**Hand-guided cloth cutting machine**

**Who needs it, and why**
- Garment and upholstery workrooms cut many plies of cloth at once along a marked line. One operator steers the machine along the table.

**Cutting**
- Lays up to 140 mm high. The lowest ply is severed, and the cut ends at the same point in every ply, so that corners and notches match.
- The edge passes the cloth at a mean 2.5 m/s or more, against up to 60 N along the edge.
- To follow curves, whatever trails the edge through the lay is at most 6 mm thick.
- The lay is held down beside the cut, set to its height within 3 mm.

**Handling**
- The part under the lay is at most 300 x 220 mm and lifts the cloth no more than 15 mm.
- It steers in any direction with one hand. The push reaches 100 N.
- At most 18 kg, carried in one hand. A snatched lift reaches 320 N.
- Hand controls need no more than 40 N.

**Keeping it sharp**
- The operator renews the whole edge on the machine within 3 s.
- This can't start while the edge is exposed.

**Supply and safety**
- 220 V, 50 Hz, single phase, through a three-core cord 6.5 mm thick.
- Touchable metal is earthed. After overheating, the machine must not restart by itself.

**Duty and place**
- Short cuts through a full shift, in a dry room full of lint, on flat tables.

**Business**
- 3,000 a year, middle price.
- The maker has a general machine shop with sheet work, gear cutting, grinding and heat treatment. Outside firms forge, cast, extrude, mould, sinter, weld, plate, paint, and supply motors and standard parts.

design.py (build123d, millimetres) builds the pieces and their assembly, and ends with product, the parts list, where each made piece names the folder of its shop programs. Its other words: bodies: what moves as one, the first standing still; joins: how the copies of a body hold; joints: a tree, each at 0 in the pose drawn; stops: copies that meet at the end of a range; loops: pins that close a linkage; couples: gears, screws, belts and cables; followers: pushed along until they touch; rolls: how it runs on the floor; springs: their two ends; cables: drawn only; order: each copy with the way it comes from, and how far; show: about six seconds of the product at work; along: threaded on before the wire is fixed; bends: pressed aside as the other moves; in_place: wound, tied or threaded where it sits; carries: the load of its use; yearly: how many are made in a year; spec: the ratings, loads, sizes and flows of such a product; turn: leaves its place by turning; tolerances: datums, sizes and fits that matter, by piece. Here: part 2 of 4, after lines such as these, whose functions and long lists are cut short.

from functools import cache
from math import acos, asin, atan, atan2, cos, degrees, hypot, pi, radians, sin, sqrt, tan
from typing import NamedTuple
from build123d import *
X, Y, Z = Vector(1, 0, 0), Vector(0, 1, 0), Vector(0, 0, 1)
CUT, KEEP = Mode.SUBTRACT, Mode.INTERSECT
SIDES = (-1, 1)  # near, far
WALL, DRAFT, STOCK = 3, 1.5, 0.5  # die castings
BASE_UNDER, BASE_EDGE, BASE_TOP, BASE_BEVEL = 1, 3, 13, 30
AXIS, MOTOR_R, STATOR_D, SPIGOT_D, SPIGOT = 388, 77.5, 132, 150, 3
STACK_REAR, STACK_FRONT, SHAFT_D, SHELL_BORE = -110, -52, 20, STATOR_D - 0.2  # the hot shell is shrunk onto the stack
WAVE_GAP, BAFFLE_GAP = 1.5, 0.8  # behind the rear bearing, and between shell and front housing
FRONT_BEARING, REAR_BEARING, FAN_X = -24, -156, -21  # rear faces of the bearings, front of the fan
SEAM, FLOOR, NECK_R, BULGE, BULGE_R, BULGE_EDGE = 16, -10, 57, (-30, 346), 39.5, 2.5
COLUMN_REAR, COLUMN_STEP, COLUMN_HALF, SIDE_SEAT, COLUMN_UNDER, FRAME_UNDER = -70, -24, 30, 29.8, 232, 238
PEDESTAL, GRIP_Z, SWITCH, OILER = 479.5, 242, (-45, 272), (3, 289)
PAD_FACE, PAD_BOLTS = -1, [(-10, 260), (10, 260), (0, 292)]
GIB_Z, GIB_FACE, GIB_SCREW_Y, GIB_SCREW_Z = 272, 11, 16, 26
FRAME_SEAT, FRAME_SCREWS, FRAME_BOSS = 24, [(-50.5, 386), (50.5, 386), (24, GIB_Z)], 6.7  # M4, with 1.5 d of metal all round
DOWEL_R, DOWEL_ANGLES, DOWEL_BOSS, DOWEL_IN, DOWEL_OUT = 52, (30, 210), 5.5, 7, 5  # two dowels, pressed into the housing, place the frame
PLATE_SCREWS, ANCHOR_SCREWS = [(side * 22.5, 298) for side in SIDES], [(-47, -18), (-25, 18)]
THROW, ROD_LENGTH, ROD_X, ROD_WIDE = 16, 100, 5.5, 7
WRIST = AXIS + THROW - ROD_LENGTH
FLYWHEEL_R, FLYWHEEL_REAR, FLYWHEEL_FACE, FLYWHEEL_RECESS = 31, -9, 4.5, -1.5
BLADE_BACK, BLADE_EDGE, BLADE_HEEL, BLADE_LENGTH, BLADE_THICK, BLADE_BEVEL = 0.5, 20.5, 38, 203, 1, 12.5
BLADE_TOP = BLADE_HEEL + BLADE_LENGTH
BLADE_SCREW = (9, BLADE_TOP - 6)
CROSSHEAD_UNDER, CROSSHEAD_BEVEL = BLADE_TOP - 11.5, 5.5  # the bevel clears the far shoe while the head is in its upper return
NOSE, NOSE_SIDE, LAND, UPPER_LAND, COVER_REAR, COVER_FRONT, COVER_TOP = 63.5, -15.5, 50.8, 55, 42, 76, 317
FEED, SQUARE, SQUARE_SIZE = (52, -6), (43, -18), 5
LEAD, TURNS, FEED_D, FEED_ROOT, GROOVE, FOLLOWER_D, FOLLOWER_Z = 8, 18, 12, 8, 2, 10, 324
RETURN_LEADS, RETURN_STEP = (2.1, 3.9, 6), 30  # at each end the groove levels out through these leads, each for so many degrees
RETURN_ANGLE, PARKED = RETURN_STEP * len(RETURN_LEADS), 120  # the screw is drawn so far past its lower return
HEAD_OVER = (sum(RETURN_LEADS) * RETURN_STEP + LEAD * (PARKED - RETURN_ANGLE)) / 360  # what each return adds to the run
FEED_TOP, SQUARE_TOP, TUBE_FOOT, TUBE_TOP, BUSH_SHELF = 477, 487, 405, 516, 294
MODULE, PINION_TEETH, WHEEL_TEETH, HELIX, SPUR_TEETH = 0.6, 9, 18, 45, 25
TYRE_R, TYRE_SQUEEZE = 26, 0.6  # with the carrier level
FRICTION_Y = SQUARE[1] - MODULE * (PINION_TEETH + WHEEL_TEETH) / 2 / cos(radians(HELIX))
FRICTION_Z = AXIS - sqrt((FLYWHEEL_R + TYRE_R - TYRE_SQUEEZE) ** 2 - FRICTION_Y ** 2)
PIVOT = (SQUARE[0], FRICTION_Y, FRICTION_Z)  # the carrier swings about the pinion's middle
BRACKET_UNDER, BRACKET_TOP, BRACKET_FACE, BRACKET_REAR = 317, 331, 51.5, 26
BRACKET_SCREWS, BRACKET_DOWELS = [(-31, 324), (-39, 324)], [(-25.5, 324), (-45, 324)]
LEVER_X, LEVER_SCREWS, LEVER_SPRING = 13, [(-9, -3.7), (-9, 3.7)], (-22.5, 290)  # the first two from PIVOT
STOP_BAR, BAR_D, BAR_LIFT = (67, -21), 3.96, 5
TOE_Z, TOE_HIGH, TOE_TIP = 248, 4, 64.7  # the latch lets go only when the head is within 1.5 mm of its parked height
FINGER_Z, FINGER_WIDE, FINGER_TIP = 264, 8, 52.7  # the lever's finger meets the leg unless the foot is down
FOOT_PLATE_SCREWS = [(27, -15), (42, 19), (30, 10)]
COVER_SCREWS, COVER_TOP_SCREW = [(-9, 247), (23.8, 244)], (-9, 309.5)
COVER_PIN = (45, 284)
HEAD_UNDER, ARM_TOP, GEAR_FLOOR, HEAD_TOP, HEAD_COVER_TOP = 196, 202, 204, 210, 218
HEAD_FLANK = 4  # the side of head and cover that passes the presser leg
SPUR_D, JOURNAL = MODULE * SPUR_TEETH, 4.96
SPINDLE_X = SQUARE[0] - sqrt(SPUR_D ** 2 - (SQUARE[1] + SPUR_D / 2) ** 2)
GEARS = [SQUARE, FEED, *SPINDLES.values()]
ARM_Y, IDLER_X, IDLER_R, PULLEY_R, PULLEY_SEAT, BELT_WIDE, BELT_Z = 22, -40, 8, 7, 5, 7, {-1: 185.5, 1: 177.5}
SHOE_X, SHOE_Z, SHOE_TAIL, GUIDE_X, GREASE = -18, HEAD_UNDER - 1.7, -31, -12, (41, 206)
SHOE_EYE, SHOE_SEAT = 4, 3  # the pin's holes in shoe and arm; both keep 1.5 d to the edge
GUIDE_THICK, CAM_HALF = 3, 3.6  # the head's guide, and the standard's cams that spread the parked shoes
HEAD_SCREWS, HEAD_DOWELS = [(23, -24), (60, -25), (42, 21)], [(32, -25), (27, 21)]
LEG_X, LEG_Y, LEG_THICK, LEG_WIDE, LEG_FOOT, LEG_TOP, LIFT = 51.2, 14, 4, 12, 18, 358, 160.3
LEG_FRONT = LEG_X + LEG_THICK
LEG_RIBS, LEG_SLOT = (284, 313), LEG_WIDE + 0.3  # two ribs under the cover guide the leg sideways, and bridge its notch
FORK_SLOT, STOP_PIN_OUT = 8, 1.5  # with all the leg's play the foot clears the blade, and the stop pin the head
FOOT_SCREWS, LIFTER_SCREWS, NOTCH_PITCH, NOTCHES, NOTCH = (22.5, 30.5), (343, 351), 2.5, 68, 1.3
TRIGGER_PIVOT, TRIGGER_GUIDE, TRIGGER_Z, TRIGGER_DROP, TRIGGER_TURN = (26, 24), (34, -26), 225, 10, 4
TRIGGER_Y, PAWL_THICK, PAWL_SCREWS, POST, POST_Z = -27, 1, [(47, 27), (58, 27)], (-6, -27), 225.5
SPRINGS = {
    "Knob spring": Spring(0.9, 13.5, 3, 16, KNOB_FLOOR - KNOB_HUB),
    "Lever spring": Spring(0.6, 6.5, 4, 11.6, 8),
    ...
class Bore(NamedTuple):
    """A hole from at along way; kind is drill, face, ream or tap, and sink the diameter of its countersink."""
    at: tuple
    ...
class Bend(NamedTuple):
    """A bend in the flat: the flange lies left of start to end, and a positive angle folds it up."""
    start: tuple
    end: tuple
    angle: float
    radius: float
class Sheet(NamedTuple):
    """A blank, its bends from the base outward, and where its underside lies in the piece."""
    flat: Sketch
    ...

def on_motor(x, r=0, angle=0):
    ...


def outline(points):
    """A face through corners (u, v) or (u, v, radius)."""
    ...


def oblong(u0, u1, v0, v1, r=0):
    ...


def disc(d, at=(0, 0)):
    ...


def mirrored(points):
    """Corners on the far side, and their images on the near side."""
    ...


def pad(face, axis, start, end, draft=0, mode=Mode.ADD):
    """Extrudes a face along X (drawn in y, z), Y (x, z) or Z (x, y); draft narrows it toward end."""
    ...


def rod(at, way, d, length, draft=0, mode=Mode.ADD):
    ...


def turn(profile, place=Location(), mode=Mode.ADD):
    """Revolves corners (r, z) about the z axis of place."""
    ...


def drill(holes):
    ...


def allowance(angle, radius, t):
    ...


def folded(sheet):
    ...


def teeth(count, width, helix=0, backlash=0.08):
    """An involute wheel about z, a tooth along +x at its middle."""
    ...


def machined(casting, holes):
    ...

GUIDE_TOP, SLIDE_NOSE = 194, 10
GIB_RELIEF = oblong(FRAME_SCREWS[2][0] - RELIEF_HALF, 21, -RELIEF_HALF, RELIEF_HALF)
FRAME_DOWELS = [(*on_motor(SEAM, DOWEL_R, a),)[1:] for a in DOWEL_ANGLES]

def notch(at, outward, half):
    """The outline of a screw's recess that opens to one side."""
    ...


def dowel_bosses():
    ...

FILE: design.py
def spring_anchor():
    knee = allowance(90, 2, 2)
    flat = outline([(-57, 26, 3), (-57, -25, 3), (-37, -25), (-37, -22), (-36, -22), (-36, -30.5 - knee, 2), (-28, -30.5 - knee, 2), (-28, -22), (-27, -22),
                    (-27, -25), (-19, -25, 3), (-19, 26, 3)]) - [disc(4.5, p) for p in ANCHOR_SCREWS]
    return Sheet(flat, 2, (Bend((-28, -24 - knee / 2), (-36, -24 - knee / 2), -90, 2),), Plane.XY.offset(COLUMN_UNDER - 2), [Bore((-31, -28, POST_Z), Y, 2, 2)])


def make_spring_anchor():
    return folded(spring_anchor())


# ---------------------------------------------------------------- blade drive

FLYWHEEL_HOLE = Bore((0, THROW, FLYWHEEL_FACE), -Z, 8, FLYWHEEL_FACE - FLYWHEEL_REAR + 0.5, "ream")
KEYWAY, PIN_SEAT, PIN_JOURNAL = (4.05, 7.8), 8.03, 8.006


def flywheel_blank():
    hub = FRONT_BEARING + 12
    with BuildPart() as p:
        turn([(6, hub), (10.5, hub), (10.5, FLYWHEEL_REAR), (FLYWHEEL_R - 0.4, FLYWHEEL_REAR), (FLYWHEEL_R, FLYWHEEL_REAR + 0.4), (FLYWHEEL_R, FLYWHEEL_FACE - 0.4),
              (FLYWHEEL_R - 0.4, FLYWHEEL_FACE), (8.5, FLYWHEEL_FACE), (8.5, FLYWHEEL_RECESS), (6, FLYWHEEL_RECESS)])
    return p.part


def flywheel_windows():
    """They lighten the pin's half, so that the other half balances pin, rod and two fifths of the blade's shake."""
    with BuildSketch() as s:
        Circle(FLYWHEEL_R - 2)
        Circle(11, mode=CUT)
        add([oblong(-40, 40, -40, 0), oblong(-7, 7, 0, 40)], mode=CUT)
        fillet(s.vertices(), 3.2)
    return s.faces()


def make_flywheel():
    with BuildPart() as p:
        add(flywheel_blank())
        pad(oblong(-KEYWAY[0] / 2, KEYWAY[0] / 2, -KEYWAY[1], 0), Z, -20, 10, mode=CUT)
        for window in flywheel_windows():
            pad(window, Z, FLYWHEEL_REAR, FLYWHEEL_FACE, mode=CUT)
        drill([FLYWHEEL_HOLE])
    return p.part


def make_crank_pin():
    clip, seat, r = ROD_X + ROD_WIDE, PIN_SEAT / 2, PIN_JOURNAL / 2
    with BuildPart() as p:
        turn([(0, FLYWHEEL_REAR + 0.5), (3.6, FLYWHEEL_REAR + 0.5), (seat, FLYWHEEL_REAR + 1.2), (seat, FLYWHEEL_FACE), (5.8, FLYWHEEL_FACE), (5.8, ROD_X),
              (r, ROD_X), (r, clip), (3, clip), (3, clip + 0.8), (r, clip + 0.8), (r, clip + 2), (3.6, clip + 2.4), (0, clip + 2.4)])
    return p.part


ROD_BORES = [Bore((0, 0, ROD_WIDE), -Z, 21.98, ROD_WIDE, "ream"), Bore((0, -ROD_LENGTH, ROD_WIDE), -Z, 9.97, ROD_WIDE, "ream")]  # N7 seat of bearing 608, and the bush


def rod_plan():
    with BuildSketch() as s:
        Circle(15)
        with Locations((0, -ROD_LENGTH)):
            Circle(8.5)
        add(oblong(-4, 4, -ROD_LENGTH, 0))
        fillet([v for v in s.vertices() if abs(abs(v.X) - 4) < 0.01], 8)
    return s.sketch


def make_connecting_rod():
    with BuildPart() as p:
        pad(rod_plan(), Z, 0, ROD_WIDE)
        drill(ROD_BORES)
    return p.part


CROSSHEAD_HOLES = [Bore((17, 0, WRIST), -X, 5.97, 16, "ream"), Bore((BLADE_SCREW[0], 7.5, BLADE_SCREW[1]), -Y, 5, 8.6, "tap"),
                   *(Bore((OILER[0], side * 12, OILER[1]), Y * -side, 2, 12.5) for side in SIDES)]  # the last two take oil across to the near gib
TONGUE = (1, 5, 12)  # rear, front, half width
VEE_X, VEE_TIP, VEE_PLAY, GIB_INNER = 3, 12.5, 0.04, 10  # the ways are 90 degree vees, so the side screws take up wear both ways


def crosshead_blank():
    top = WRIST + 9
    with BuildPart() as p:
        pad(oblong(-7.5, 7.5, CROSSHEAD_UNDER, top), X, TONGUE[0] + 0.03, 17)
        chamfer(p.edges().filter_by(Axis.Y).group_by(Axis.Z)[0].sort_by(Axis.X)[-1], CROSSHEAD_BEVEL)
        pad(oblong(-TONGUE[2], TONGUE[2], top - 51, top), X, TONGUE[0] + 0.03, TONGUE[1] - 0.03)
        pad(oblong(ROD_X - 0.5, ROD_X + ROD_WIDE + 0.5, WRIST - 12, top + 10, 3.2), Y, -10, 10, mode=CUT)
        pad(oblong(6.5, 30, BLADE_TOP + 4, WRIST - 18, 6.2), Y, -10, 10, mode=CUT)  # to save weight
        pad(oblong(0, 20, 200, BLADE_TOP), Y, -10, BLADE_THICK / 2, mode=CUT)
        drill(CROSSHEAD_HOLES)
    return p.part


def make_crosshead():
    with BuildPart() as p:
        add(crosshead_blank())
        pad(outline(mirrored([(VEE_X - 3, VEE_TIP - 3), (VEE_X, VEE_TIP), (VEE_X + 3, VEE_TIP - 3), (20, VEE_TIP - 3)])), Z, 200, 330, mode=KEEP)
    return p.part


GIB_HOLES = [*(Bore((GIB_FACE, GIB_SCREW_Y, way * GIB_SCREW_Z), -X, 4.5, GIB_FACE - PAD_FACE) for way in SIDES),
             Bore((OILER[0], 20, OILER[1] - GIB_Z), -Y, 3.2, 9.5)]  # the last takes the wick


def make_gib():
    with BuildPart() as p:
        pad(oblong(GIB_INNER, 20, -33, 33), X, PAD_FACE, GIB_FACE)
        pad(Pos(VEE_X, VEE_TIP + VEE_PLAY) * outline([(0, 0), (-3, -3), (3, -3)]), Z, -40, 40, mode=CUT)
        pad(GIB_RELIEF, X, PAD_FACE, GIB_FACE, mode=CUT)
        drill(GIB_HOLES)
    return p.part


def blade(stock=0):
    (x, z), back = BLADE_SCREW, BLADE_BACK - stock
    flat = outline([(back, BLADE_HEEL), (SLIDE_NOSE, BLADE_HEEL), (BLADE_EDGE, BLADE_HEEL + 2.5), (BLADE_EDGE, BLADE_TOP), (x + 2.7, BLADE_TOP), (x + 2.7, z - 3, 2.6),
                    (x - 2.7, z - 3, 2.6), (x - 2.7, BLADE_TOP), (back, BLADE_TOP)])
    return Sheet(flat, BLADE_THICK, plane=Plane.XY.offset(-BLADE_THICK / 2))


def make_blade():
    rise = 5 * tan(radians(BLADE_BEVEL))
    with BuildPart() as p:
        add(folded(blade()))
        for side in SIDES:
            pad(outline([(BLADE_EDGE, 0), (BLADE_EDGE, side * rise), (BLADE_EDGE - 5, side * rise)]), Y, 0, BLADE_TOP, mode=CUT)
    return p.part


# ---------------------------------------------------------------- sharpener

FRAME_REAR_HOLES = [Bore((SEAM, *p), X, 4.5, FRAME_SEAT - SEAM) for p in FRAME_SCREWS]
FRAME_DOWEL_HOLES = [Bore((SEAM, *p), X, 3.03, DOWEL_OUT + 1, "ream", 3.8) for p in FRAME_DOWELS]
FRAME_UNDER_HOLES = [Bore((*FEED, FRAME_UNDER), Z, 14, 66, "ream"), Bore((*SQUARE, FRAME_UNDER), Z, 8, 66),
                     *(Bore((*p, FRAME_UNDER), Z, 4, 8.5, "tap") for p in FOOT_PLATE_SCREWS)]
FRAME_TOP_HOLES = [Bore((*FEED, 446), -Z, 14.97, 446 - TUBE_FOOT + 1, "ream"), Bore((*SQUARE, 444), -Z, 8, 42)]
FRAME_FRONT_HOLES = [*(Bore((UPPER_LAND, *p), -X, 4.5, 4.5) for p in BRACKET_SCREWS), *(Bore((UPPER_LAND, *p), -X, 2.97, 4.5, "ream") for p in BRACKET_DOWELS),
                     *(Bore((COVER_FRONT - 2.5, *p), -X, 3, 7, "tap") for p in COVER_SCREWS),
                     Bore((NOSE + 2, *COVER_TOP_SCREW), -X, 3, 6, "tap"), Bore((UPPER_LAND, -40, 356), -X, 3, 4)]  # the last is the oil hole
FRAME_PIN_HOLE = Bore((COVER_PIN[0], -27.5, COVER_PIN[1]), Y, 3.97, 5.5, "ream")
BRACKET_PAD = oblong(BRACKET_DOWELS[1][0] - 2.8, BRACKET_DOWELS[0][0] + 6, BRACKET_UNDER + 0.5, BRACKET_TOP - 0.5, 6.4)  # the bracket's milled seat
FRAME_WINDOW = oblong(FRICTION_Y - 13.2, FRICTION_Y - 4.8, FRICTION_Z - 8.2, FRICTION_Z + 8.8, 1)


def frame_body(wall):
    """The frame's outside (wall = 0), or the room in it."""
    rim, wide, nose = SEAM - STOCK, COLUMN_HALF - wall, COLUMN_HALF - 2.7 - wall
    under = FRAME_UNDER - 1 + wall * 2.3
    plan = outline([(0, -60), (28, -60), (NOSE, -12), (NOSE, 5), (LAND, 5.4), (LAND, 26), (28, 60), (0, 60)])
    with BuildPart() as p:
        rod(on_motor(rim), X, 2 * (NECK_R - wall), 50, DRAFT)
        pad(oblong(-wide, wide, under, 350, 2), X, rim, COVER_REAR - wall, 1)
        pad(outline([(nose, under, 2), (nose, 350), (-nose, 350), (-nose, 256), (-nose + (256 - under) / 6, under)]), X, rim, NOSE + 1, 1)
        pad(Face(plan.outer_wire().offset_2d(-wall, Kind.INTERSECTION)) if wall else plan, Z, 200, 460, mode=KEEP)
        pad(oblong(-90, NOSE_SIDE + wall, 200, 352 + wall), X, NOSE + 2, UPPER_LAND - wall, DRAFT, CUT)
        with BuildPart():
            rod((rim, *BULGE), X, 2 * (BULGE_R - wall), UPPER_LAND - wall - rim, DRAFT)
            for at, out in (((UPPER_LAND, -50, 340), Vector(2, -1.1, 0)), ((46, -69, 350), Vector(4, -11, -5)), ((0, 0, 0), Y)):  # facets
                split(bisect_by=Plane(Vector(at) - out.normalized() * wall, z_dir=-out))
        pad(oblong(-90, NOSE_SIDE + wall, 200, 310 + wall), X, NOSE + 2, LAND - wall, DRAFT, CUT)
    return p.part


@cache
def frame_casting():  # the facets meet without blends
    with BuildPart() as p:
        add(frame_body(0))
        for y, z in COVER_SCREWS:
            rod((COVER_REAR - 1, y, z), X, 7.6, COVER_FRONT - 1.5 - COVER_REAR, 1)
        rod((NOSE - 1, *COVER_TOP_SCREW), X, 6.4, 3, 1)
        rod((LAND, *LEVER_SPRING), X, 4.6, 4.7, 2)  # it seats the spring and stops the lever
        for side in SIDES:
            face, back = (LEG_Y + side * (LEG_SLOT / 2 + by) for by in (-STOCK, WALL))
            pad(outline([(back, LEG_RIBS[0]), *((face, z, 2) for z in LEG_RIBS), (back, LEG_RIBS[1])]), X, LAND, LEG_FRONT, DRAFT)
        with BuildPart(mode=CUT):
            add(frame_body(WALL))
            pad(oblong(-9, 9, 230, 250, 1), X, SEAM - STOCK, 22.5, DRAFT)  # room for crosshead and blade
            pad(oblong(-29, -22.2, COVER_PIN[1] - 4.5, COVER_PIN[1] + 4.5), X, LAND, COVER_PIN[0] - 5, DRAFT, CUT)
            pad(BRACKET_PAD, X, UPPER_LAND - WALL + 0.5, BRACKET_FACE - STOCK, DRAFT, CUT)
            for z in (BUSH_SHELF, TUBE_FOOT):
                pad(oblong(-60, 60, z - 0.3, z + 6.7), X, NOSE, 36, DRAFT, CUT)
            for y, z in FRAME_SCREWS:
                pad(notch((y, z), 0 if y > 0 else 180, 8.8), X, LAND, FRAME_SEAT - WALL, DRAFT, CUT)
                pad(notch((y, z), 0 if y > 0 else 180, FRAME_BOSS), X, FRAME_SEAT, SEAM - STOCK, DRAFT, CUT)
            for boss in dowel_bosses():
                pad(boss, X, LAND, SEAM - STOCK, DRAFT, CUT)
        for y, z in FRAME_SCREWS:
            pad(notch((y, z), 0 if y > 0 else 180, 5.4), X, UPPER_LAND + 1, FRAME_SEAT, 1, CUT)
            rod((SEAM - STOCK, y, z), X, 4.2, FRAME_SEAT - SEAM + STOCK, DRAFT, CUT)
        pad(FRAME_WINDOW, X, UPPER_LAND + 1, UPPER_LAND - WALL - 1, mode=CUT)
    return p.part

def make_sharpener_frame():
    with BuildPart() as p:
        add(frame_casting())
        pad(oblong(-100, 100, 200, 500), X, SEAM, SEAM - 1, mode=CUT)
        pad(oblong(0, 100, -50, 50), Z, FRAME_UNDER, FRAME_UNDER - 2, mode=CUT)
        pad(BRACKET_PAD, X, BRACKET_FACE, BRACKET_FACE - 1, mode=CUT)
        pad(oblong(LEG_Y - LEG_SLOT / 2, LEG_Y + LEG_SLOT / 2, *LEG_RIBS), X, LAND, LEG_FRONT, mode=CUT)
        drill([*FRAME_REAR_HOLES, *FRAME_DOWEL_HOLES, *FRAME_UNDER_HOLES, *FRAME_TOP_HOLES, *FRAME_FRONT_HOLES, FRAME_PIN_HOLE])
    return p.part


LEG_WAY = oblong(LEG_X - 0.2, LEG_FRONT + 0.2, LEG_Y - LEG_WIDE / 2 - 0.2, LEG_Y + LEG_WIDE / 2 + 0.2)
COVER_HOLES = [*(Bore((COVER_FRONT, *p), -X, 3.4, 3, sink=6.8) for p in COVER_SCREWS), Bore((NOSE + 4.5, *COVER_TOP_SCREW), -X, 3.4, 3)]


def cover_body(wall):
    half, top, front = COLUMN_HALF + 0.3 - wall, COVER_TOP - wall, COVER_FRONT - wall
    under = FRAME_UNDER + 0.3 - wall * 2
    with BuildPart() as p:
        pad(outline([(half, under), (half, top, 1.5), (-half, top, 1.5), (-half, 256, 8), (-half + (256 - under) / 6, under)]), X, COVER_REAR + 0.3, front, 1)
        for at, out in (((COVER_FRONT, 0, 308), Vector(3, 0, 5)), ((NOSE, -COLUMN_HALF, 0), Vector(1, -8, 0))):  # facets
            split(bisect_by=Plane(Vector(at) - out.normalized() * wall, z_dir=-out))
    return p.part

COVER_REBATE = outline([(30, -40), (UPPER_LAND + 0.5, -40), (UPPER_LAND + 0.5, -27), (NOSE + 0.7, -27, 1.6), (NOSE + 0.7, 6.2, 1.6),
                        (LEG_FRONT + 0.2, 6.2), (LEG_FRONT + 0.2, 21.8, 1.6), (LAND + 0.5, 21.8), (LAND + 0.5, 27.4, 1.6), (30, 27.4)])  # it guides the leg


def front_cover_casting():
    with BuildPart() as p:
        add(cover_body(0))
        with BuildPart(mode=CUT):
            add(cover_body(2.5))
            rod((COVER_FRONT, *COVER_TOP_SCREW), -X, 11, COVER_FRONT - NOSE - 2, 2, CUT)
        rod((COVER_FRONT, *COVER_TOP_SCREW), -X, 6.8, COVER_FRONT - NOSE - 4.5, 2, CUT)
        rod((NOSE - 4, *COVER_TOP_SCREW), X, 7.4, 6, 2, CUT)
        pad(oblong(-35, -20, 276, 296), X, COVER_REAR, 49, 2, CUT)
        pad(oblong(-35, -20, 304, 325), X, COVER_REAR, UPPER_LAND + 0.5, 2, CUT)
    return p.part


def make_front_cover():
    with BuildPart() as p:
        add(front_cover_casting())
        pad(COVER_REBATE, Z, COVER_TOP - 5, COVER_TOP + 1, mode=CUT)
        drill(COVER_HOLES)
    return p.part


def frame_plate():
    flat = outline([(SEAM + 0.3, -30), (42, -30, 10), (56, -26), (72, -26, 4), (72, -14, 4), (62, 2, 6), (62, 30, 4), (SEAM + 0.3, 30), (SEAM + 0.3, 9), (22, 9, 2), (22, -9, 2),
                    (SEAM + 0.3, -9)]) - [LEG_WAY, disc(13, FEED), disc(8, SQUARE)]
    holes = [*(Bore((*p, 0), Z, 4.5, 6, sink=9) for p in FOOT_PLATE_SCREWS), *(Bore((*p, 0), Z, 4, 7.4, "tap") for p in (TRIGGER_PIVOT, TRIGGER_GUIDE)),
             Bore((*STOP_BAR, 0), Z, 4, 6, "ream")]
    return Sheet(flat, FRAME_UNDER - COLUMN_UNDER, holes=holes)


def make_frame_plate():
    return folded(frame_plate())


KEEPER = Vector(BRACKET_REAR, FEED[1] - 7.8, FOLLOWER_Z)  # its washer keeps the follower in
POST_NEAR, POST_LONG, POST_UNDER = FRICTION_Y - 24, 11.9, 327  # the bearing of the carrier's pin
BRACKET_HOLES = [Bore((*SQUARE, BRACKET_TOP), -Z, 11, 14, "ream"), Bore((PIVOT[0], POST_NEAR, FRICTION_Z), Y, 6.03, 12, "ream"),
                 Bore((BRACKET_REAR, FEED[1], FOLLOWER_Z), X, FOLLOWER_D, 21, "ream"), Bore(KEEPER, X, 3, 7, "tap"),
                 *(Bore((BRACKET_FACE, *p), -X, 4, 9, "tap") for p in BRACKET_SCREWS), *(Bore((BRACKET_FACE, *p), -X, 3.03, 5.5, "ream") for p in BRACKET_DOWELS)]


def make_gear_bracket():
    rear, front, side = PIVOT[0] - 5.5, PIVOT[0] + 5.5, POST_NEAR + 5
    with BuildPart() as p:
        pad(outline([(BRACKET_REAR, side, 2), (rear, POST_NEAR), (front, POST_NEAR), (BRACKET_FACE, side), (BRACKET_FACE, -14), (45.6, -11.5, 4.5), (45.6, 2), (BRACKET_REAR, 2, 2)]),
            Z, BRACKET_UNDER, BRACKET_TOP)
        pad(oblong(rear, front, POST_NEAR, POST_NEAR + POST_LONG), Z, BRACKET_TOP, FRICTION_Z + 6.5)
        pad(oblong(0, 60, POST_NEAR, side), Z, BRACKET_UNDER, POST_UNDER, mode=CUT)
        drill(BRACKET_HOLES)
    return p.part


CARRIER_REAR, CARRIER_FRONT = -34, -10  # the wheel shaft's bearing, from PIVOT
CARRIER_HOLES = [Bore((CARRIER_REAR, 0, 0), X, 6, 25, "ream"), Bore((0, -12, 0), Y, 5.97, 6, "ream"), Bore((-22, 0, 7), -Z, 2.5, 6),
                 *(Bore((LEVER_X, *p), -X, 3, 7.5, "tap") for p in LEVER_SCREWS)]


def make_wheel_carrier():
    with BuildPart() as p:
        pad(outline([(CARRIER_REAR, 6), (CARRIER_REAR, -6), (-22, -12), (LEVER_X, -12), (LEVER_X, -6), (CARRIER_FRONT, -6, 2.1), (CARRIER_FRONT, 6)]), Z, -7, 7)
        drill(CARRIER_HOLES)
    return p.part


def make_carrier_pin():
    with BuildPart() as p:
        turn([(0, 0), (4.2, 0), (4.5, 0.3), (4.5, 1.5), (3, 1.5), (3, POST_LONG + 7), (2.6, POST_LONG + 7.5), (0, POST_LONG + 7.5)])
    return p.part


PINION_JOURNAL = 5.96
WHEEL_X = -49  # the friction wheel's rear face, from PIVOT
PINION_TIP = MODULE * (PINION_TEETH / cos(radians(HELIX)) + 2)
FLAT_AT, FLAT_R, FLAT_LONG = WHEEL_X + 11.4, 2.2, 6  # the hub's set screw bears on this flat


def pinion_shaft_blank():
    r, clip = PINION_JOURNAL / 2, CARRIER_FRONT + 0.1
    with BuildPart() as p:
        turn([(0, WHEEL_X), (r - 0.4, WHEEL_X), (r, WHEEL_X + 0.4), (r, clip), (2, clip), (2, clip + 0.8), (r, clip + 0.8), (r, -4), (PINION_TIP / 2, -4), (PINION_TIP / 2, 4), (0, 4)])
    return p.part


def make_pinion_shaft():
    with BuildPart() as p:
        add(pinion_shaft_blank())
        split(bisect_by=Plane.XY.offset(-4), keep=Keep.BOTTOM)
        add(teeth(PINION_TEETH, 8, HELIX, 0.12))
        pad(oblong(-4, -FLAT_R, -4, 4), Z, FLAT_AT - FLAT_LONG / 2, FLAT_AT + FLAT_LONG / 2, mode=CUT)
    return p.part


HUB_R, HUB_SCREW = 13, Bore((-7, 0, FLAT_AT), X, 4, 6.2, "tap")


def wheel_hub_blank():
    with BuildPart() as p:
        turn([(3, WHEEL_X), (HUB_R, WHEEL_X), (HUB_R, WHEEL_X + 8), (7, WHEEL_X + 8), (7, CARRIER_REAR - 0.1), (3, CARRIER_REAR - 0.1)])
    return p.part


def make_wheel_hub():
    return machined(wheel_hub_blank(), [HUB_SCREW])


def make_tyre():  # 50 Shore A, bonded to the hub
    with BuildPart() as p:
        turn([(HUB_R, WHEEL_X), (TYRE_R, WHEEL_X, 1), (TYRE_R, WHEEL_X + 8, 1), (HUB_R, WHEEL_X + 8)])
    return p.part


WHEEL_TIP = MODULE * (WHEEL_TEETH / cos(radians(HELIX)) + 2)
WHEEL_SEAT, WHEEL_CLIP, WHEEL_WAY = BRACKET_TOP - FRICTION_Z, BRACKET_UNDER - FRICTION_Z - 0.1, SQUARE_SIZE + 0.15


def crossed_wheel_blank():
    r, end = 5.48, WHEEL_CLIP - 2.8
    with BuildPart() as p:
        turn([(2.5, 4), (WHEEL_TIP / 2, 4), (WHEEL_TIP / 2, -4), (6.7, -4), (6.7, WHEEL_SEAT), (r, WHEEL_SEAT), (r, WHEEL_CLIP), (5.2, WHEEL_CLIP), (5.2, WHEEL_CLIP - 1.3),
              (r, WHEEL_CLIP - 1.3), (r, end + 0.4), (r - 0.4, end), (3.8, end), (3.8, -9), (2.5, -9)])
    return p.part


def make_crossed_wheel():
    with BuildPart() as p:
        add(crossed_wheel_blank())
        split(bisect_by=Plane.XY.offset(-4), keep=Keep.BOTTOM)
        add(teeth(WHEEL_TEETH, 8, HELIX, 0.12))
        pad(oblong(-WHEEL_WAY / 2, WHEEL_WAY / 2, -WHEEL_WAY / 2, WHEEL_WAY / 2), Z, -10, 5, mode=CUT)
    return p.part


JOURNAL_END, JOURNAL_TOP = GEAR_FLOOR - 8, HEAD_COVER_TOP + 0.3
JOURNAL_PROFILE = [(0, JOURNAL_END), (JOURNAL / 2 - 0.4, JOURNAL_END), (JOURNAL / 2, JOURNAL_END + 0.6), (JOURNAL / 2, JOURNAL_TOP)]


def make_square_shaft():
    with BuildPart() as p:
        pad(oblong(-SQUARE_SIZE / 2, SQUARE_SIZE / 2, -SQUARE_SIZE / 2, SQUARE_SIZE / 2), Z, JOURNAL_TOP, SQUARE_TOP)
        turn([*JOURNAL_PROFILE, (0, JOURNAL_TOP)])
    return p.part


FEED_R = FEED_D / 2 - 0.025


def feed_screw_blank():
    with BuildPart() as p:
        turn([*JOURNAL_PROFILE, (FEED_R - 0.4, JOURNAL_TOP), (FEED_R, JOURNAL_TOP + 0.4), (FEED_R, FEED_TOP - 0.8), (FEED_R - 0.8, FEED_TOP), (0, FEED_TOP)], Rot(0, 0, 90))
    return p.part


def feed_groove(turns):
    """The right-hand half of the groove from the lower return to the upper, as stretches (angle, z, degrees, lead)."""
    steps = [(RETURN_STEP, lead) for lead in RETURN_LEADS]
    angle, z = 0, FOLLOWER_Z - HEAD_OVER - 0.05  # the head hangs in the follower's play
    for span, lead in [*steps, (360 * turns - 2 * RETURN_ANGLE, LEAD), *reversed(steps)]:
        yield angle, z, span, lead
        angle, z = angle + span, z + lead * span / 360


def make_feed_screw():
    """One endless groove, right-handed down and left-handed up: its rounded returns swing the follower over from one hand to the other."""
    low, high, short = FOLLOWER_Z - LEAD, FOLLOWER_Z + TURNS * LEAD + 2, 2
    with BuildPart() as sample:
        end = high - (TURNS - short) * LEAD
        turn([(3.5, low), (FEED_R, low), (FEED_R, end), (3.5, end)], Rot(0, 0, 90))
        for hand in SIDES:
            for angle, z, span, lead in feed_groove(short):
                path = Edge.make_helix(lead, lead * min(span, 180) / 360, FEED_R, lefthand=hand < 0)
                groove = Solid.sweep(Plane.XZ * oblong(3.1 + 0.1 * hand, 7, -GROOVE / 2, GROOVE / 2), path, is_frenet=True)
                for turned in range(0, span, 180):
                    add(Pos(0, 0, z + lead * turned / 360) * Rot(0, 0, hand * (angle + turned)) * groove, mode=CUT)
    foot, first, land, *top = sample.solids().sort_by(Axis.Z)
    with BuildPart() as p:
        add(feed_screw_blank())
        turn([(FEED_ROOT / 2, low), (7, low), (7, high), (FEED_ROOT / 2, high)], Rot(0, 0, 90), CUT)
        lands = [Pos(0, 0, k * LEAD / 2) * Rot(0, 0, 180 * k) * land for k in range(2 * TURNS - 3)]
        add([foot, first, *lands, *(Pos(0, 0, high - end) * solid for solid in top)])
    return p.part


# The follower's z runs to the screw's axis, which lies at FOLLOWER_REACH
FOLLOWER_REACH, FOLLOWER_BLADE, FOLLOWER_END = FEED[0] - BRACKET_REAR - 0.1, 1.55, 0.2
FOLLOWER_BODY, FOLLOWER_TIP, SADDLE_R, SADDLE_FLOOR = FOLLOWER_REACH - 6.2, FOLLOWER_REACH - 1.9, 6, FOLLOWER_REACH - 4.25
FOLLOWER_SECTION = mirrored([(-5, FOLLOWER_END / 2), (-2.5, FOLLOWER_BLADE / 2), (2.5, FOLLOWER_BLADE / 2), (5, FOLLOWER_END / 2)])


def follower_blank():
    r = FOLLOWER_D / 2 - 0.02
    with BuildPart() as p:
        turn([(0, 0), (r - 0.4, 0), (r, 0.4), (r, FOLLOWER_TIP), (0, FOLLOWER_TIP)])
    return p.part


def make_follower():
    """A crescent with pointed horns. It wraps 137 degrees of the screw, and so bridges the crossings, which are open for 90."""
    with BuildPart() as p:
        add(follower_blank())
        pad(oblong(-6, 6, -6, 6) - outline(FOLLOWER_SECTION), Z, FOLLOWER_BODY, FOLLOWER_TIP, mode=CUT)
        rod((0, -5, SADDLE_FLOOR + SADDLE_R), Y, 2 * SADDLE_R, 10, mode=CUT)
    return p.part


TUBE_D, TUBE_WALL = 15, 1


def make_guard_tube():
    return ring(TUBE_D, TUBE_D - 2 * TUBE_WALL, TUBE_TOP - TUBE_FOOT)


def make_tube_cap():
    with BuildPart() as p:
        turn([(0, 2.5), (9.7, 2.5, 1.2), (10, -16), (7.5, -16), (7.3, 0), (0, 0)])
    return p.part


LEVER_SEAT, LEVER_BACK, LEVER_FACE = PIVOT[0] + LEVER_X, 56.6, 60  # its screws bear on LEVER_FACE
PLATE_UNDER, PLATE_TOP, SHELF_UNDER, SHELF_TOP = (FRICTION_Z + z for z in (-7.5, 7.5, 9.5, 11.5))
STEM_NEAR, STEM_FAR, STEM_FRONT, LEVER_NEAR = STOP_BAR[1] - 4.5, STOP_BAR[1] + 4.5, 62.1, -43.5
FINGER_NEAR, FINGER_FAR, FINGER_BACK, FINGER_FRONT = 6.6, 10.6, 65.4, 69.4  # it goes round the frame's nose
TAB_ROOT, TAB_LONG, TAB_RISE = (74.5, SHELF_TOP), 14, radians(40)
TAB_TIP = (TAB_ROOT[0] + TAB_LONG * cos(TAB_RISE), SHELF_TOP + TAB_LONG * sin(TAB_RISE))
SHELF_PLAN = [(50, LEVER_NEAR), (68, LEVER_NEAR, 6), (73.5, -23.5, 1), (86.5, -23.5, 5), (86.5, 0.5, 5), (67, 0.5, 2), (67, -15.5, 4), (61.5, -21, 3), (50, -21)]
LEVER_HOLES = [Bore((LEVER_FACE, FRICTION_Y + y, FRICTION_Z + z), -X, 3.4, 4.5) for y, z in LEVER_SCREWS]


def start_lever_casting(stock=0.4):
    """Drawn level. Stem and finger are solid, so that neither the latch nor the interlock gives; seat, toe and finger's tip are ground."""
    toe, tip, head = TOE_Z + TOE_HIGH, FINGER_TIP - stock, FINGER_Z + FINGER_WIDE + 4
    with BuildPart() as p:
        pad(outline([(LEVER_BACK, PLATE_TOP), (STEM_FRONT, PLATE_TOP), (STEM_FRONT, SHELF_UNDER, 1), (TAB_ROOT[0] + 2 * tan(TAB_RISE / 2), SHELF_UNDER, 4),
                     (TAB_TIP[0] + 2 * sin(TAB_RISE), TAB_TIP[1] - 2 * cos(TAB_RISE), 0.8), (*TAB_TIP, 0.8), (*TAB_ROOT, 2), (LEVER_BACK, SHELF_TOP, 3.5)]), Y, LEVER_NEAR, FINGER_FAR)
        pad(outline(SHELF_PLAN), Z, PLATE_TOP, 370, mode=KEEP)
        pad(outline([(LEVER_NEAR, PLATE_TOP), (LEVER_NEAR, PLATE_UNDER, 2), (STEM_NEAR, PLATE_UNDER, 3), (STEM_NEAR, head), (STEM_FAR, head), (STEM_FAR, PLATE_TOP, 1)]),
            X, LEVER_BACK, STEM_FRONT)
        pad(oblong(-50, FRICTION_Y - 5, 320, PLATE_TOP, 1), X, LEVER_FACE, STEM_FRONT, mode=CUT)
        pad(oblong(FRICTION_Y - 12, FRICTION_Y - 6, PLATE_UNDER, PLATE_TOP, 0.5), X, LEVER_SEAT - stock, LEVER_BACK)
        pad(outline([(LEVER_BACK, head), (STEM_FRONT, head), (STEM_FRONT, FINGER_Z), (58, FINGER_Z - 4, 2), (58, toe, 1), (TOE_TIP + stock, toe),
                     (TOE_TIP + stock, TOE_Z - stock), (55 + stock, TOE_Z - stock), (53, TOE_Z + 2), (53, FINGER_Z, 5)]), Y, STEM_NEAR, STEM_FAR)
        pad(oblong(59.5, 70, STOP_BAR[1] - 2.4, STOP_BAR[1] + 2.4, 1), Z, TOE_Z - 1, toe, mode=CUT)  # the toe forks round the stop bar's neck
        pad(outline([(LEVER_BACK, STEM_NEAR), (STEM_FRONT, STEM_NEAR), (FINGER_FRONT, STOP_BAR[1], 3), (FINGER_FRONT, FINGER_FAR, 3), (tip, FINGER_FAR),
                     (tip, FINGER_NEAR), (FINGER_BACK, FINGER_NEAR, 1), (FINGER_BACK, STEM_FAR, 1), (LEVER_BACK, STEM_FAR)]), Z, FINGER_Z, FINGER_Z + FINGER_WIDE)
    return p.part


def make_start_lever():
    return machined(start_lever_casting(0), LEVER_HOLES)


BAR_CLIP = HEAD_COVER_TOP + 1.5


def make_stop_bar():  # drawn lifted; dropped, its upper collar stands before the lever's toe
    r, rest, catch = BAR_D / 2, FRAME_UNDER + BAR_LIFT, TOE_Z + BAR_LIFT + 0.2
    with BuildPart() as p:
        turn([(0, HEAD_COVER_TOP), (r - 0.3, HEAD_COVER_TOP), (r, HEAD_COVER_TOP + 0.3), (r, BAR_CLIP - 0.2), (1.6, BAR_CLIP - 0.2), (1.6, BAR_CLIP + 0.6), (r, BAR_CLIP + 0.6),
              (r, rest), (3, rest), (3, rest + 2), (r, rest + 2), (r, catch), (4.2, catch), (4.2, catch + 3), (3.8, catch + 3.4), (0, catch + 3.4)])
    return p.part


# ---------------------------------------------------------------- sharpener head

ARM_END, ARM_MIDDLE, IDLER_SLOT = -56, (HEAD_UNDER + ARM_TOP) / 2, oblong(IDLER_X - 5, IDLER_X + 6, -3.05, 3.05, 3.04)
HEAD_PLAN = [(21.8, -17, 6.5), (21.8, 17, 6.5), (21.8, 27), (47.5, 27, 3), (47.5, HEAD_FLANK, 6.5), (66, HEAD_FLANK, 2), (66, -30, 2)]
HEAD_BUSH_HOLES = [Bore((*p, GEAR_FLOOR), -Z, 8, 10, "ream") for p in GEARS]
HEAD_TOP_HOLES = [*(Bore((*p, HEAD_TOP), -Z, 4, 9, "tap") for p in HEAD_SCREWS), *(Bore((*p, HEAD_TOP), -Z, 2.97, HEAD_TOP - HEAD_UNDER, "ream") for p in HEAD_DOWELS),
                  *(Bore((SHOE_X, side * ARM_Y, ARM_TOP), -Z, SHOE_SEAT, 7, "ream") for side in SIDES), *(Bore((GUIDE_X, side * ARM_Y, ARM_TOP), -Z, 3, 8, "tap") for side in SIDES)]
HEAD_SIDE_HOLES = [Bore((GREASE[0], -30, GREASE[1]), Y, 3, 4.6, "tap"), *(Bore((ARM_END, side * ARM_Y, ARM_MIDDLE), X, 4.4, 6) for side in SIDES)]

def make_head():
    near, far = -ARM_Y - 5, ARM_Y + 5
    with BuildPart() as p:
        pad(outline([(ARM_END, near), (ARM_END, near + 10), *HEAD_PLAN[:2], (ARM_END, far - 10), (ARM_END, far), *HEAD_PLAN[3:], (30, -30), (18, -30, 2), (10, near, 8)]), Z, HEAD_UNDER, ARM_TOP)
        pad(outline([(18, -30, 2), (18, -24, 3), (21.8, -15, 8), (21.8, 27, 2), *HEAD_PLAN[3:]]), Z, ARM_TOP, HEAD_TOP)
        for spot in GEARS:
            rod((*spot, GEAR_FLOOR), Z, SPUR_D + 2.4, 10, mode=CUT)
        for side in SIDES:
            pad(Pos(0, side * ARM_Y) * IDLER_SLOT, Z, HEAD_UNDER, ARM_TOP, mode=CUT)
            rod((ARM_END + 6, side * ARM_Y, ARM_MIDDLE), X, 4.4, 1.3, 59, CUT)  # the point of the spring's hole
        drill([*HEAD_BUSH_HOLES, *HEAD_TOP_HOLES, *HEAD_SIDE_HOLES])
    return p.part


def head_cover():
    flat = outline([(17.5, -31, 3), (17.5, -14, 2), (21.8, -12, 2), (21.8, 27, 3), (47.5, 27, 3), (47.5, HEAD_FLANK, 2), (70, HEAD_FLANK, 3), (70, -31, 5)])
    holes = [*(Bore((*p, 8), -Z, 8, 8, "ream") for p in GEARS), *(Bore((*p, 8), -Z, 4.5, 8, sink=9) for p in HEAD_SCREWS), *(Bore((*p, 8), -Z, 3.03, 8, "ream") for p in HEAD_DOWELS)]
    return Sheet(flat, HEAD_COVER_TOP - HEAD_TOP, holes=holes)


def make_head_cover():
    return folded(head_cover())


SPUR_WIDE, SPUR_BORE = HEAD_TOP - GEAR_FLOOR - 0.4, JOURNAL - 0.03


def spur_gear_blank():
    return ring(SPUR_D + 2 * MODULE, SPUR_BORE, SPUR_WIDE)


def make_spur_gear():
    with BuildPart() as p:
        add(Pos(0, 0, SPUR_WIDE / 2) * teeth(SPUR_TEETH, SPUR_WIDE))
        rod((0, 0, 0), Z, SPUR_BORE, SPUR_WIDE, mode=CUT)
    return p.part


def spindle(side):
    low, r = BELT_Z[side] - 0.5, JOURNAL / 2
    with BuildPart() as p:
        turn([(0, low), (PULLEY_SEAT - 0.4, low), (PULLEY_SEAT, low + 0.4), (PULLEY_SEAT, HEAD_UNDER - 0.3), (r, HEAD_UNDER - 0.3),
              (r, HEAD_COVER_TOP - 0.8), (r - 0.4, HEAD_COVER_TOP - 0.2), (0, HEAD_COVER_TOP - 0.2)])
    return p.part


def make_near_spindle():
    return spindle(-1)


def make_far_spindle():
    return spindle(1)


def make_pulley_tyre():  # stretched onto the spindle; its crown keeps the belt on
    half = BELT_WIDE / 2 + 0.5
    with BuildPart() as p:
        turn([(PULLEY_SEAT - 0.25, -half), (PULLEY_R - 0.3, -half), (PULLEY_R, -1), (PULLEY_R, 1), (PULLEY_R - 0.3, half), (PULLEY_SEAT - 0.25, half)])
    return p.part


def make_idler():
    with BuildPart() as p:
        turn([(3, -1), (IDLER_R + 1, -1), (IDLER_R + 1, -0.2), (IDLER_R, -0.2), (IDLER_R, BELT_WIDE + 0.2), (IDLER_R + 1, BELT_WIDE + 0.2), (IDLER_R + 1, BELT_WIDE + 1), (3, BELT_WIDE + 1)])
    return p.part


STUD_TOP = ARM_TOP + 0.1
STUD_HOLE = Bore((0, 0, STUD_TOP), -Z, 3, 6, "tap")

def idler_stud(side):
    clip, collar, r = BELT_Z[side] - 1.1, BELT_Z[side] + BELT_WIDE + 1.1, 2.95
    with BuildPart() as p:
        turn([(0, clip - 1.8), (r - 0.4, clip - 1.8), (r, clip - 1.4), (r, clip - 0.8), (2, clip - 0.8), (2, clip), (r, clip), (r, collar), (4.5, collar), (4.5, HEAD_UNDER),
              (r, HEAD_UNDER), (r, STUD_TOP), (0, STUD_TOP)])
        drill([STUD_HOLE])
    return p.part


def make_near_idler_stud():
    return idler_stud(-1)


def make_far_idler_stud():
    return idler_stud(1)


def idler_slide():
    knee, half, end = allowance(90, 1, 1), 4.7, -23
    skirt = half + knee + 5
    flat = outline(mirrored([(11, skirt, 1), (-15, skirt, 1), (-15, 3), (end - knee - 5.5, 3, 1)])) - disc(3.4)
    bends = (Bend((-15, half + knee / 2), (11, half + knee / 2), -90, 1), Bend((11, -half - knee / 2), (-15, -half - knee / 2), -90, 1),
             Bend((end - knee / 2, -3), (end - knee / 2, 3), -90, 1))
    return Sheet(flat, 1, bends)


def make_idler_slide():
    return folded(idler_slide())


BELT_SPAN = hypot(SPINDLE_X - IDLER_X, ARM_Y - SPUR_D / 2)
BELT_LINE = degrees(atan2(ARM_Y - SPUR_D / 2, SPINDLE_X - IDLER_X))
BELT_RUN = BELT_LINE - degrees(asin((IDLER_R - PULLEY_R) / BELT_SPAN))


def shoe(side):
    """About its pin. The pad lies inside the belt, on a neck that clears the other belt; the nose rides on the standard, the tail takes the spring."""
    knee, run = allowance(90, 1.5, 1.5), Vector(1, 0).rotate(Axis.Z, BELT_RUN)
    out = Z.cross(run)
    touch = Vector(SPINDLE_X - SHOE_X, ARM_Y - SPUR_D / 2) + out * PULLEY_R
    spot = lambda back, across: (*(touch - run * back + out * (across - 3)),)[:2]
    drop, tail, nose, seat = knee + SHOE_Z - 1.5 - BELT_Z[side], SHOE_TAIL - SHOE_X, ARM_Y - CAM_HALF, ARM_Y - SPRINGS["Shoe spring"].fitted / 2
    front, neck, rear = 9.5, 14, 18
    points = [(-14, -4, 2), (0, -6.2, 10), (12, -5, 10), spot(neck, -7), spot(neck, drop - BELT_WIDE), spot(front, drop - BELT_WIDE), spot(front, drop), spot(rear, drop), spot(rear, -2),
              (17.5, 8, 2), (15.3, nose, 0.9), (12.7, nose, 0.9), (10, 6, 2), (tail + 5.5, 6, 2), (tail + 5.5, seat), (tail + 3.8, seat), (tail + 3.8, seat + 4, 1),
              (tail - 3.8, seat + 4, 1), (tail - 3.8, seat), (tail - 5.5, seat), (tail - 5.5, seat - 4, 1), (-14, 6, 2)]
    flip = lambda p: (p[0], -side * p[1], *p[2:])
    line = [flip(spot(rear, knee / 2)), flip(spot(neck, knee / 2))][::-side]
    return Sheet(outline([flip(p) for p in points]), 1.5, (Bend(*line, -90, 1.5),), holes=[Bore((0, 0, 1.5), -Z, SHOE_EYE, 1.5, "ream")])


def make_near_shoe():
    return folded(shoe(-1))


def make_far_shoe():
    return folded(shoe(1))


def make_shoe_pin():
    r, seat = SHOE_EYE / 2 - 0.06, SHOE_SEAT / 2 + 0.015
    with BuildPart() as p:
        turn([(0, SHOE_Z - 1), (4, SHOE_Z - 1), (4, SHOE_Z), (r, SHOE_Z), (r, HEAD_UNDER), (seat, HEAD_UNDER), (seat, ARM_TOP - 0.8), (seat - 0.3, ARM_TOP - 0.3), (0, ARM_TOP - 0.3)])
    return p.part


def head_guide():
    flat = outline(mirrored([(-17.4, 1.1), (-8.2, 2.6), (-7.5, 4), (-7.5, 27, 2), (-17, 27, 2), (-24, 10, 5)]))
    return Sheet(flat - [disc(3.4, (GUIDE_X, side * ARM_Y)) for side in SIDES], GUIDE_THICK)


def make_head_guide():
    return folded(head_guide())


# ---------------------------------------------------------------- presser foot

PAWL_Z = TRIGGER_Z - PAWL_THICK / 2
STOP_PIN_Z = COLUMN_UNDER - LIFT - 1.5
LEG_HOLES = [*(Bore((LEG_FRONT, LEG_Y, z), -X, 3, 5, "tap") for z in (*FOOT_SCREWS, *LIFTER_SCREWS)),
             Bore((LEG_X + LEG_THICK / 2, LEG_Y - LEG_WIDE / 2, STOP_PIN_Z + 0.5), Y, 2, 8 - STOP_PIN_OUT)]
NOTCH_FLOOR = LEG_Y + LEG_WIDE / 2 - 1.2


def presser_leg():
    with BuildSketch() as s:
        add(oblong(LEG_Y - LEG_WIDE / 2, LEG_Y + LEG_WIDE / 2, LEG_FOOT, LEG_TOP, 1))
        with Locations(*((NOTCH_FLOOR + 1, PAWL_Z - 0.1 - k * NOTCH_PITCH) for k in range(NOTCHES))):
            Rectangle(2, NOTCH, mode=CUT)
        add(oblong(0, LEG_Y - LEG_WIDE / 2 + 3.2, FINGER_Z - 3.5, FINGER_Z + FINGER_WIDE + 1.5, 1), mode=CUT)  # for the start lever's finger
    return Sheet(s.sketch, LEG_THICK, plane=Plane.YZ.offset(LEG_X), holes=LEG_HOLES)


def make_presser_leg():
    return folded(presser_leg())


def presser_foot():
    t, toe, big, small, first = 2, 69, 8, 3.5, 130
    near, far, a = LEG_Y - LEG_WIDE / 2, LEG_Y + LEG_WIDE / 2, radians(first)
    back = (toe + (big - small) * sin(a) - LEG_FRONT - t - small) / -cos(a)  # the straight between the two bends
    crown = BASE_TOP + t + big - (big - small) * cos(a) + back * sin(a)
    one, two, tips = allowance(first, big, t), allowance(270 - first, small, t), 9
    upright = toe + one + back + two
    end = upright + crown - LEG_FOOT - 0.5
    inner, outer = 11, 16.5  # fully lifted, the far toe stands in its belt's loop, 4 from either run; the fork is widened for it
    flat = outline([(-3, -outer, 2), (28, -outer, 12), (58, near, 10), (end, near, 2), (end, far, 2), (50, far, 15), (36, outer, 10), (-3, outer, 2),
                    *mirrored([(-3, inner, 2), (14, inner, 4), (20, FORK_SLOT / 2), (31, FORK_SLOT / 2, FORK_SLOT / 2 - 0.1)])]) - [disc(3.4, (upright + crown - z, LEG_Y)) for z in FOOT_SCREWS]
    bends = (Bend((tips, -outer), (tips, -inner), 28, 6), Bend((tips, inner), (tips, outer), 28, 6), Bend((toe + one / 2, far), (toe + one / 2, near), first, big),
             Bend((upright - two / 2, far), (upright - two / 2, near), 270 - first, small))
    return Sheet(flat, t, bends, Plane.XY.offset(BASE_TOP))


def make_presser_foot():
    return folded(presser_foot())


def lift_handle():
    t, half, foot, one, two = 2, LEG_WIDE / 2, LIFTER_SCREWS[0] - 4, allowance(55, 4, 2), allowance(70, 22, 2)
    start = LEG_TOP - 1
    flat = oblong(-half, half, foot, start + one + 3 + two + 5, 3) - [disc(3.4, (0, z)) for z in LIFTER_SCREWS]
    bends = [Bend((-half, v), (half, v), angle, r) for v, angle, r in ((start + one / 2, 55, 4), (start + one + 3 + two / 2, 70, 22))]
    return Sheet(flat, t, bends, Plane.YZ)


def make_lift_handle():
    return folded(lift_handle())


TRIGGER_END, JOGGLE = -108, 17


def trigger():
    t, r, y = 3, 4.5, TRIGGER_Y
    knee, rise, reach = allowance(45, r, t), (2 * r + t) * (1 - cos(pi / 4)), (2 * r + t) * sin(pi / 4)
    slope = (TRIGGER_DROP - rise) / sin(pi / 4)
    extra = 2 * knee + slope - reach - slope * cos(pi / 4)  # the joggle's share of the flat
    end, tang = TRIGGER_END - extra, -40 - extra
    guide, pivot = Vector(TRIGGER_GUIDE), Vector(TRIGGER_PIVOT)
    swung = pivot + (guide - pivot).rotate(Axis.Z, -TRIGGER_TURN)
    with BuildSketch() as s:
        add(outline([(end, y - 3.5, 2), (tang, y - 3.5), (tang + 5, y - 5), (48, y - 5, 14), (68, -12, 16), (68, 32, 10), (19, 32, 6), (19, 17, 6), (33, 17, 4), (38, 22, 4), (60, 22, 2),
                     (60, -9.5, 8), (46.5, -23.3, 5), (38.5, -23.3), (35, -20), (25, -20), (22, y + 5), (tang + 5, y + 5), (tang, y + 3.5), (end, y + 3.5, 2)]))
        SlotCenterPoint((guide + swung) / 2, guide, 6.1, mode=CUT)
    bends = (Bend((JOGGLE - knee / 2, y - 5), (JOGGLE - knee / 2, y + 5), -45, r), Bend((JOGGLE - 1.5 * knee - slope, y - 5), (JOGGLE - 1.5 * knee - slope, y + 5), 45, r))
    holes = [Bore((*TRIGGER_PIVOT, t), -Z, 6, t, "ream"), Bore((*POST, t - TRIGGER_DROP), -Z, 4, t, "ream"), *(Bore((*p, t), -Z, 3, 4, "tap") for p in PAWL_SCREWS)]
    return Sheet(s.sketch, t, bends, holes=holes)


def make_trigger():
    return folded(trigger())


def make_trigger_sleeve():
    with BuildPart() as p:
        turn([(0, 0), (5.3, 0), (8.2, 32, 60), (8.2, 84, 8), (0, 84)])
        pad(oblong(-3.4, 3.4, -1.4, 1.4), Z, 0, 64.5, mode=CUT)
    return p.part


def pawl():
    flat = outline([(42, 31.5, 2), (42, 22.5, 2), (50, 22.5, 1), (50, NOTCH_FLOOR), (57, NOTCH_FLOOR), (57, 22.5, 1), (63, 22.5, 2), (63, 31.5, 2)])
    return Sheet(flat - [disc(3.4, p) for p in PAWL_SCREWS], PAWL_THICK)


def make_pawl():
    return folded(pawl())


def make_trigger_bush():
    with BuildPart() as p:
        turn([(2.1, -0.1), (2.94, -0.1), (2.94, 3.1), (6.2, 3.1), (6.5, 3.4), (6.5, COLUMN_UNDER - TRIGGER_Z), (2.1, COLUMN_UNDER - TRIGGER_Z)])
    return p.part


def make_spring_post():
    neck = POST_Z - TRIGGER_Z + TRIGGER_DROP
    with BuildPart() as p:
        turn([(0, 0), (1.7, 0), (2.015, 0.5), (2.015, neck - 3), (1.5, neck - 3), (1.5, neck + 3), (2.015, neck + 3), (2.015, neck + 4), (0, neck + 4)])
    return p.part


def coil(name):
    s = SPRINGS[name]
    return ring(s.outer, s.outer - 2 * s.wire, s.fitted)


# ---------------------------------------------------------------- bought parts

def ring(outer, inner, height):
    with BuildPart() as p:
        rod((0, 0, 0), Z, outer, height)
        if inner:
            rod((0, 0, 0), Z, inner, height, mode=CUT)
    return p.part


def screw(standard, m, length):
    across, high = {"ISO4762": (1.5 * m + 1, m), "ISO7380": (1.9 * m, 0.55 * m), "ISO10642": (2.24 * m, -0.62 * m), "ISO4026": (m, 0), "TAPPING": (5.5, 2.4)}[standard]
    head = {"ISO10642": [(m / 2, high), (across / 2, 0)], "ISO4026": [(m / 2, 0)],
            "ISO7380": [(m / 2, 0), (across / 2, 0), (across / 2 - 0.3, high * 0.4), (0.4 * m, high)]}.get(standard, [(m / 2, 0), (across / 2, 0), (across / 2, high)])
    with BuildPart() as p:
        turn([(0, -length), (m / 2, -length), *head, (0, max(high, 0))])
    return p.part


def nut(flats, m, height):
    with BuildPart() as p:
        with BuildSketch():
            RegularPolygon(flats / 2, 6, major_radius=False)
            Circle(m / 2, mode=CUT)
        extrude(amount=height)
    return p.part


def e_clip(groove, outer, thick, mouth=0.42):
    with BuildPart() as p:
        add(ring(outer, groove, thick))
        pad(oblong(0, outer, -mouth * groove, mouth * groove), Z, 0, thick, mode=CUT)
    return p.part


def make_stator():
    with BuildPart() as p:
        turn([(35, STACK_REAR), (38, STACK_REAR), (38, STACK_REAR - 18, 6), (58, STACK_REAR - 18, 6), (58, STACK_REAR), (STATOR_D / 2, STACK_REAR),
              (STATOR_D / 2, STACK_FRONT), (58, STACK_FRONT), (58, STACK_FRONT + 16, 6), (38, STACK_FRONT + 16, 6), (38, STACK_FRONT), (35, STACK_FRONT)])
        with PolarLocations(66, 4):  # flats that let the air pass
            Box(10, 60, 300, mode=CUT)
        with Locations((0, 0, STACK_FRONT + 2.25)), PolarLocations(48, 12):  # gaps between the coils' necks
            Box(26, 12, 4.5, mode=CUT)
    return p.part


def make_rotor():
    r = SHAFT_D / 2
    with BuildPart() as p:
        turn([(r, STACK_REAR), (22, STACK_REAR), (22, STACK_REAR - 7), (33, STACK_REAR - 7), (34.6, STACK_REAR), (34.6, STACK_FRONT), (33, STACK_FRONT + 7), (22, STACK_FRONT + 7),
              (22, STACK_FRONT), (r, STACK_FRONT)])
    return p.part


def make_wave_washer():  # drawn 0.2 into the floor of its seat; its three round waves are drawn as straight folds
    wave = [(x, (WAVE_GAP - 0.2) * (k % 2 == 0) - 0.2) for k, x in enumerate((-17, -8, 0, 8, 17))]
    with BuildPart() as p:
        add(Pos(0, 0, -1) * ring(34, 28, 4))
        pad(outline([*wave, *((x, z + 0.4) for x, z in reversed(wave))]), Y, -20, 20, mode=KEEP)
    return p.part


def make_capacitor():
    with BuildPart() as p:
        turn([(0, 0), (17.5, 0, 2), (17.5, 57, 2), (0, 57)])
        with Locations((0, -5, -4), (0, 5, -4)):
            Box(6.3, 0.8, 8)
    return p.part
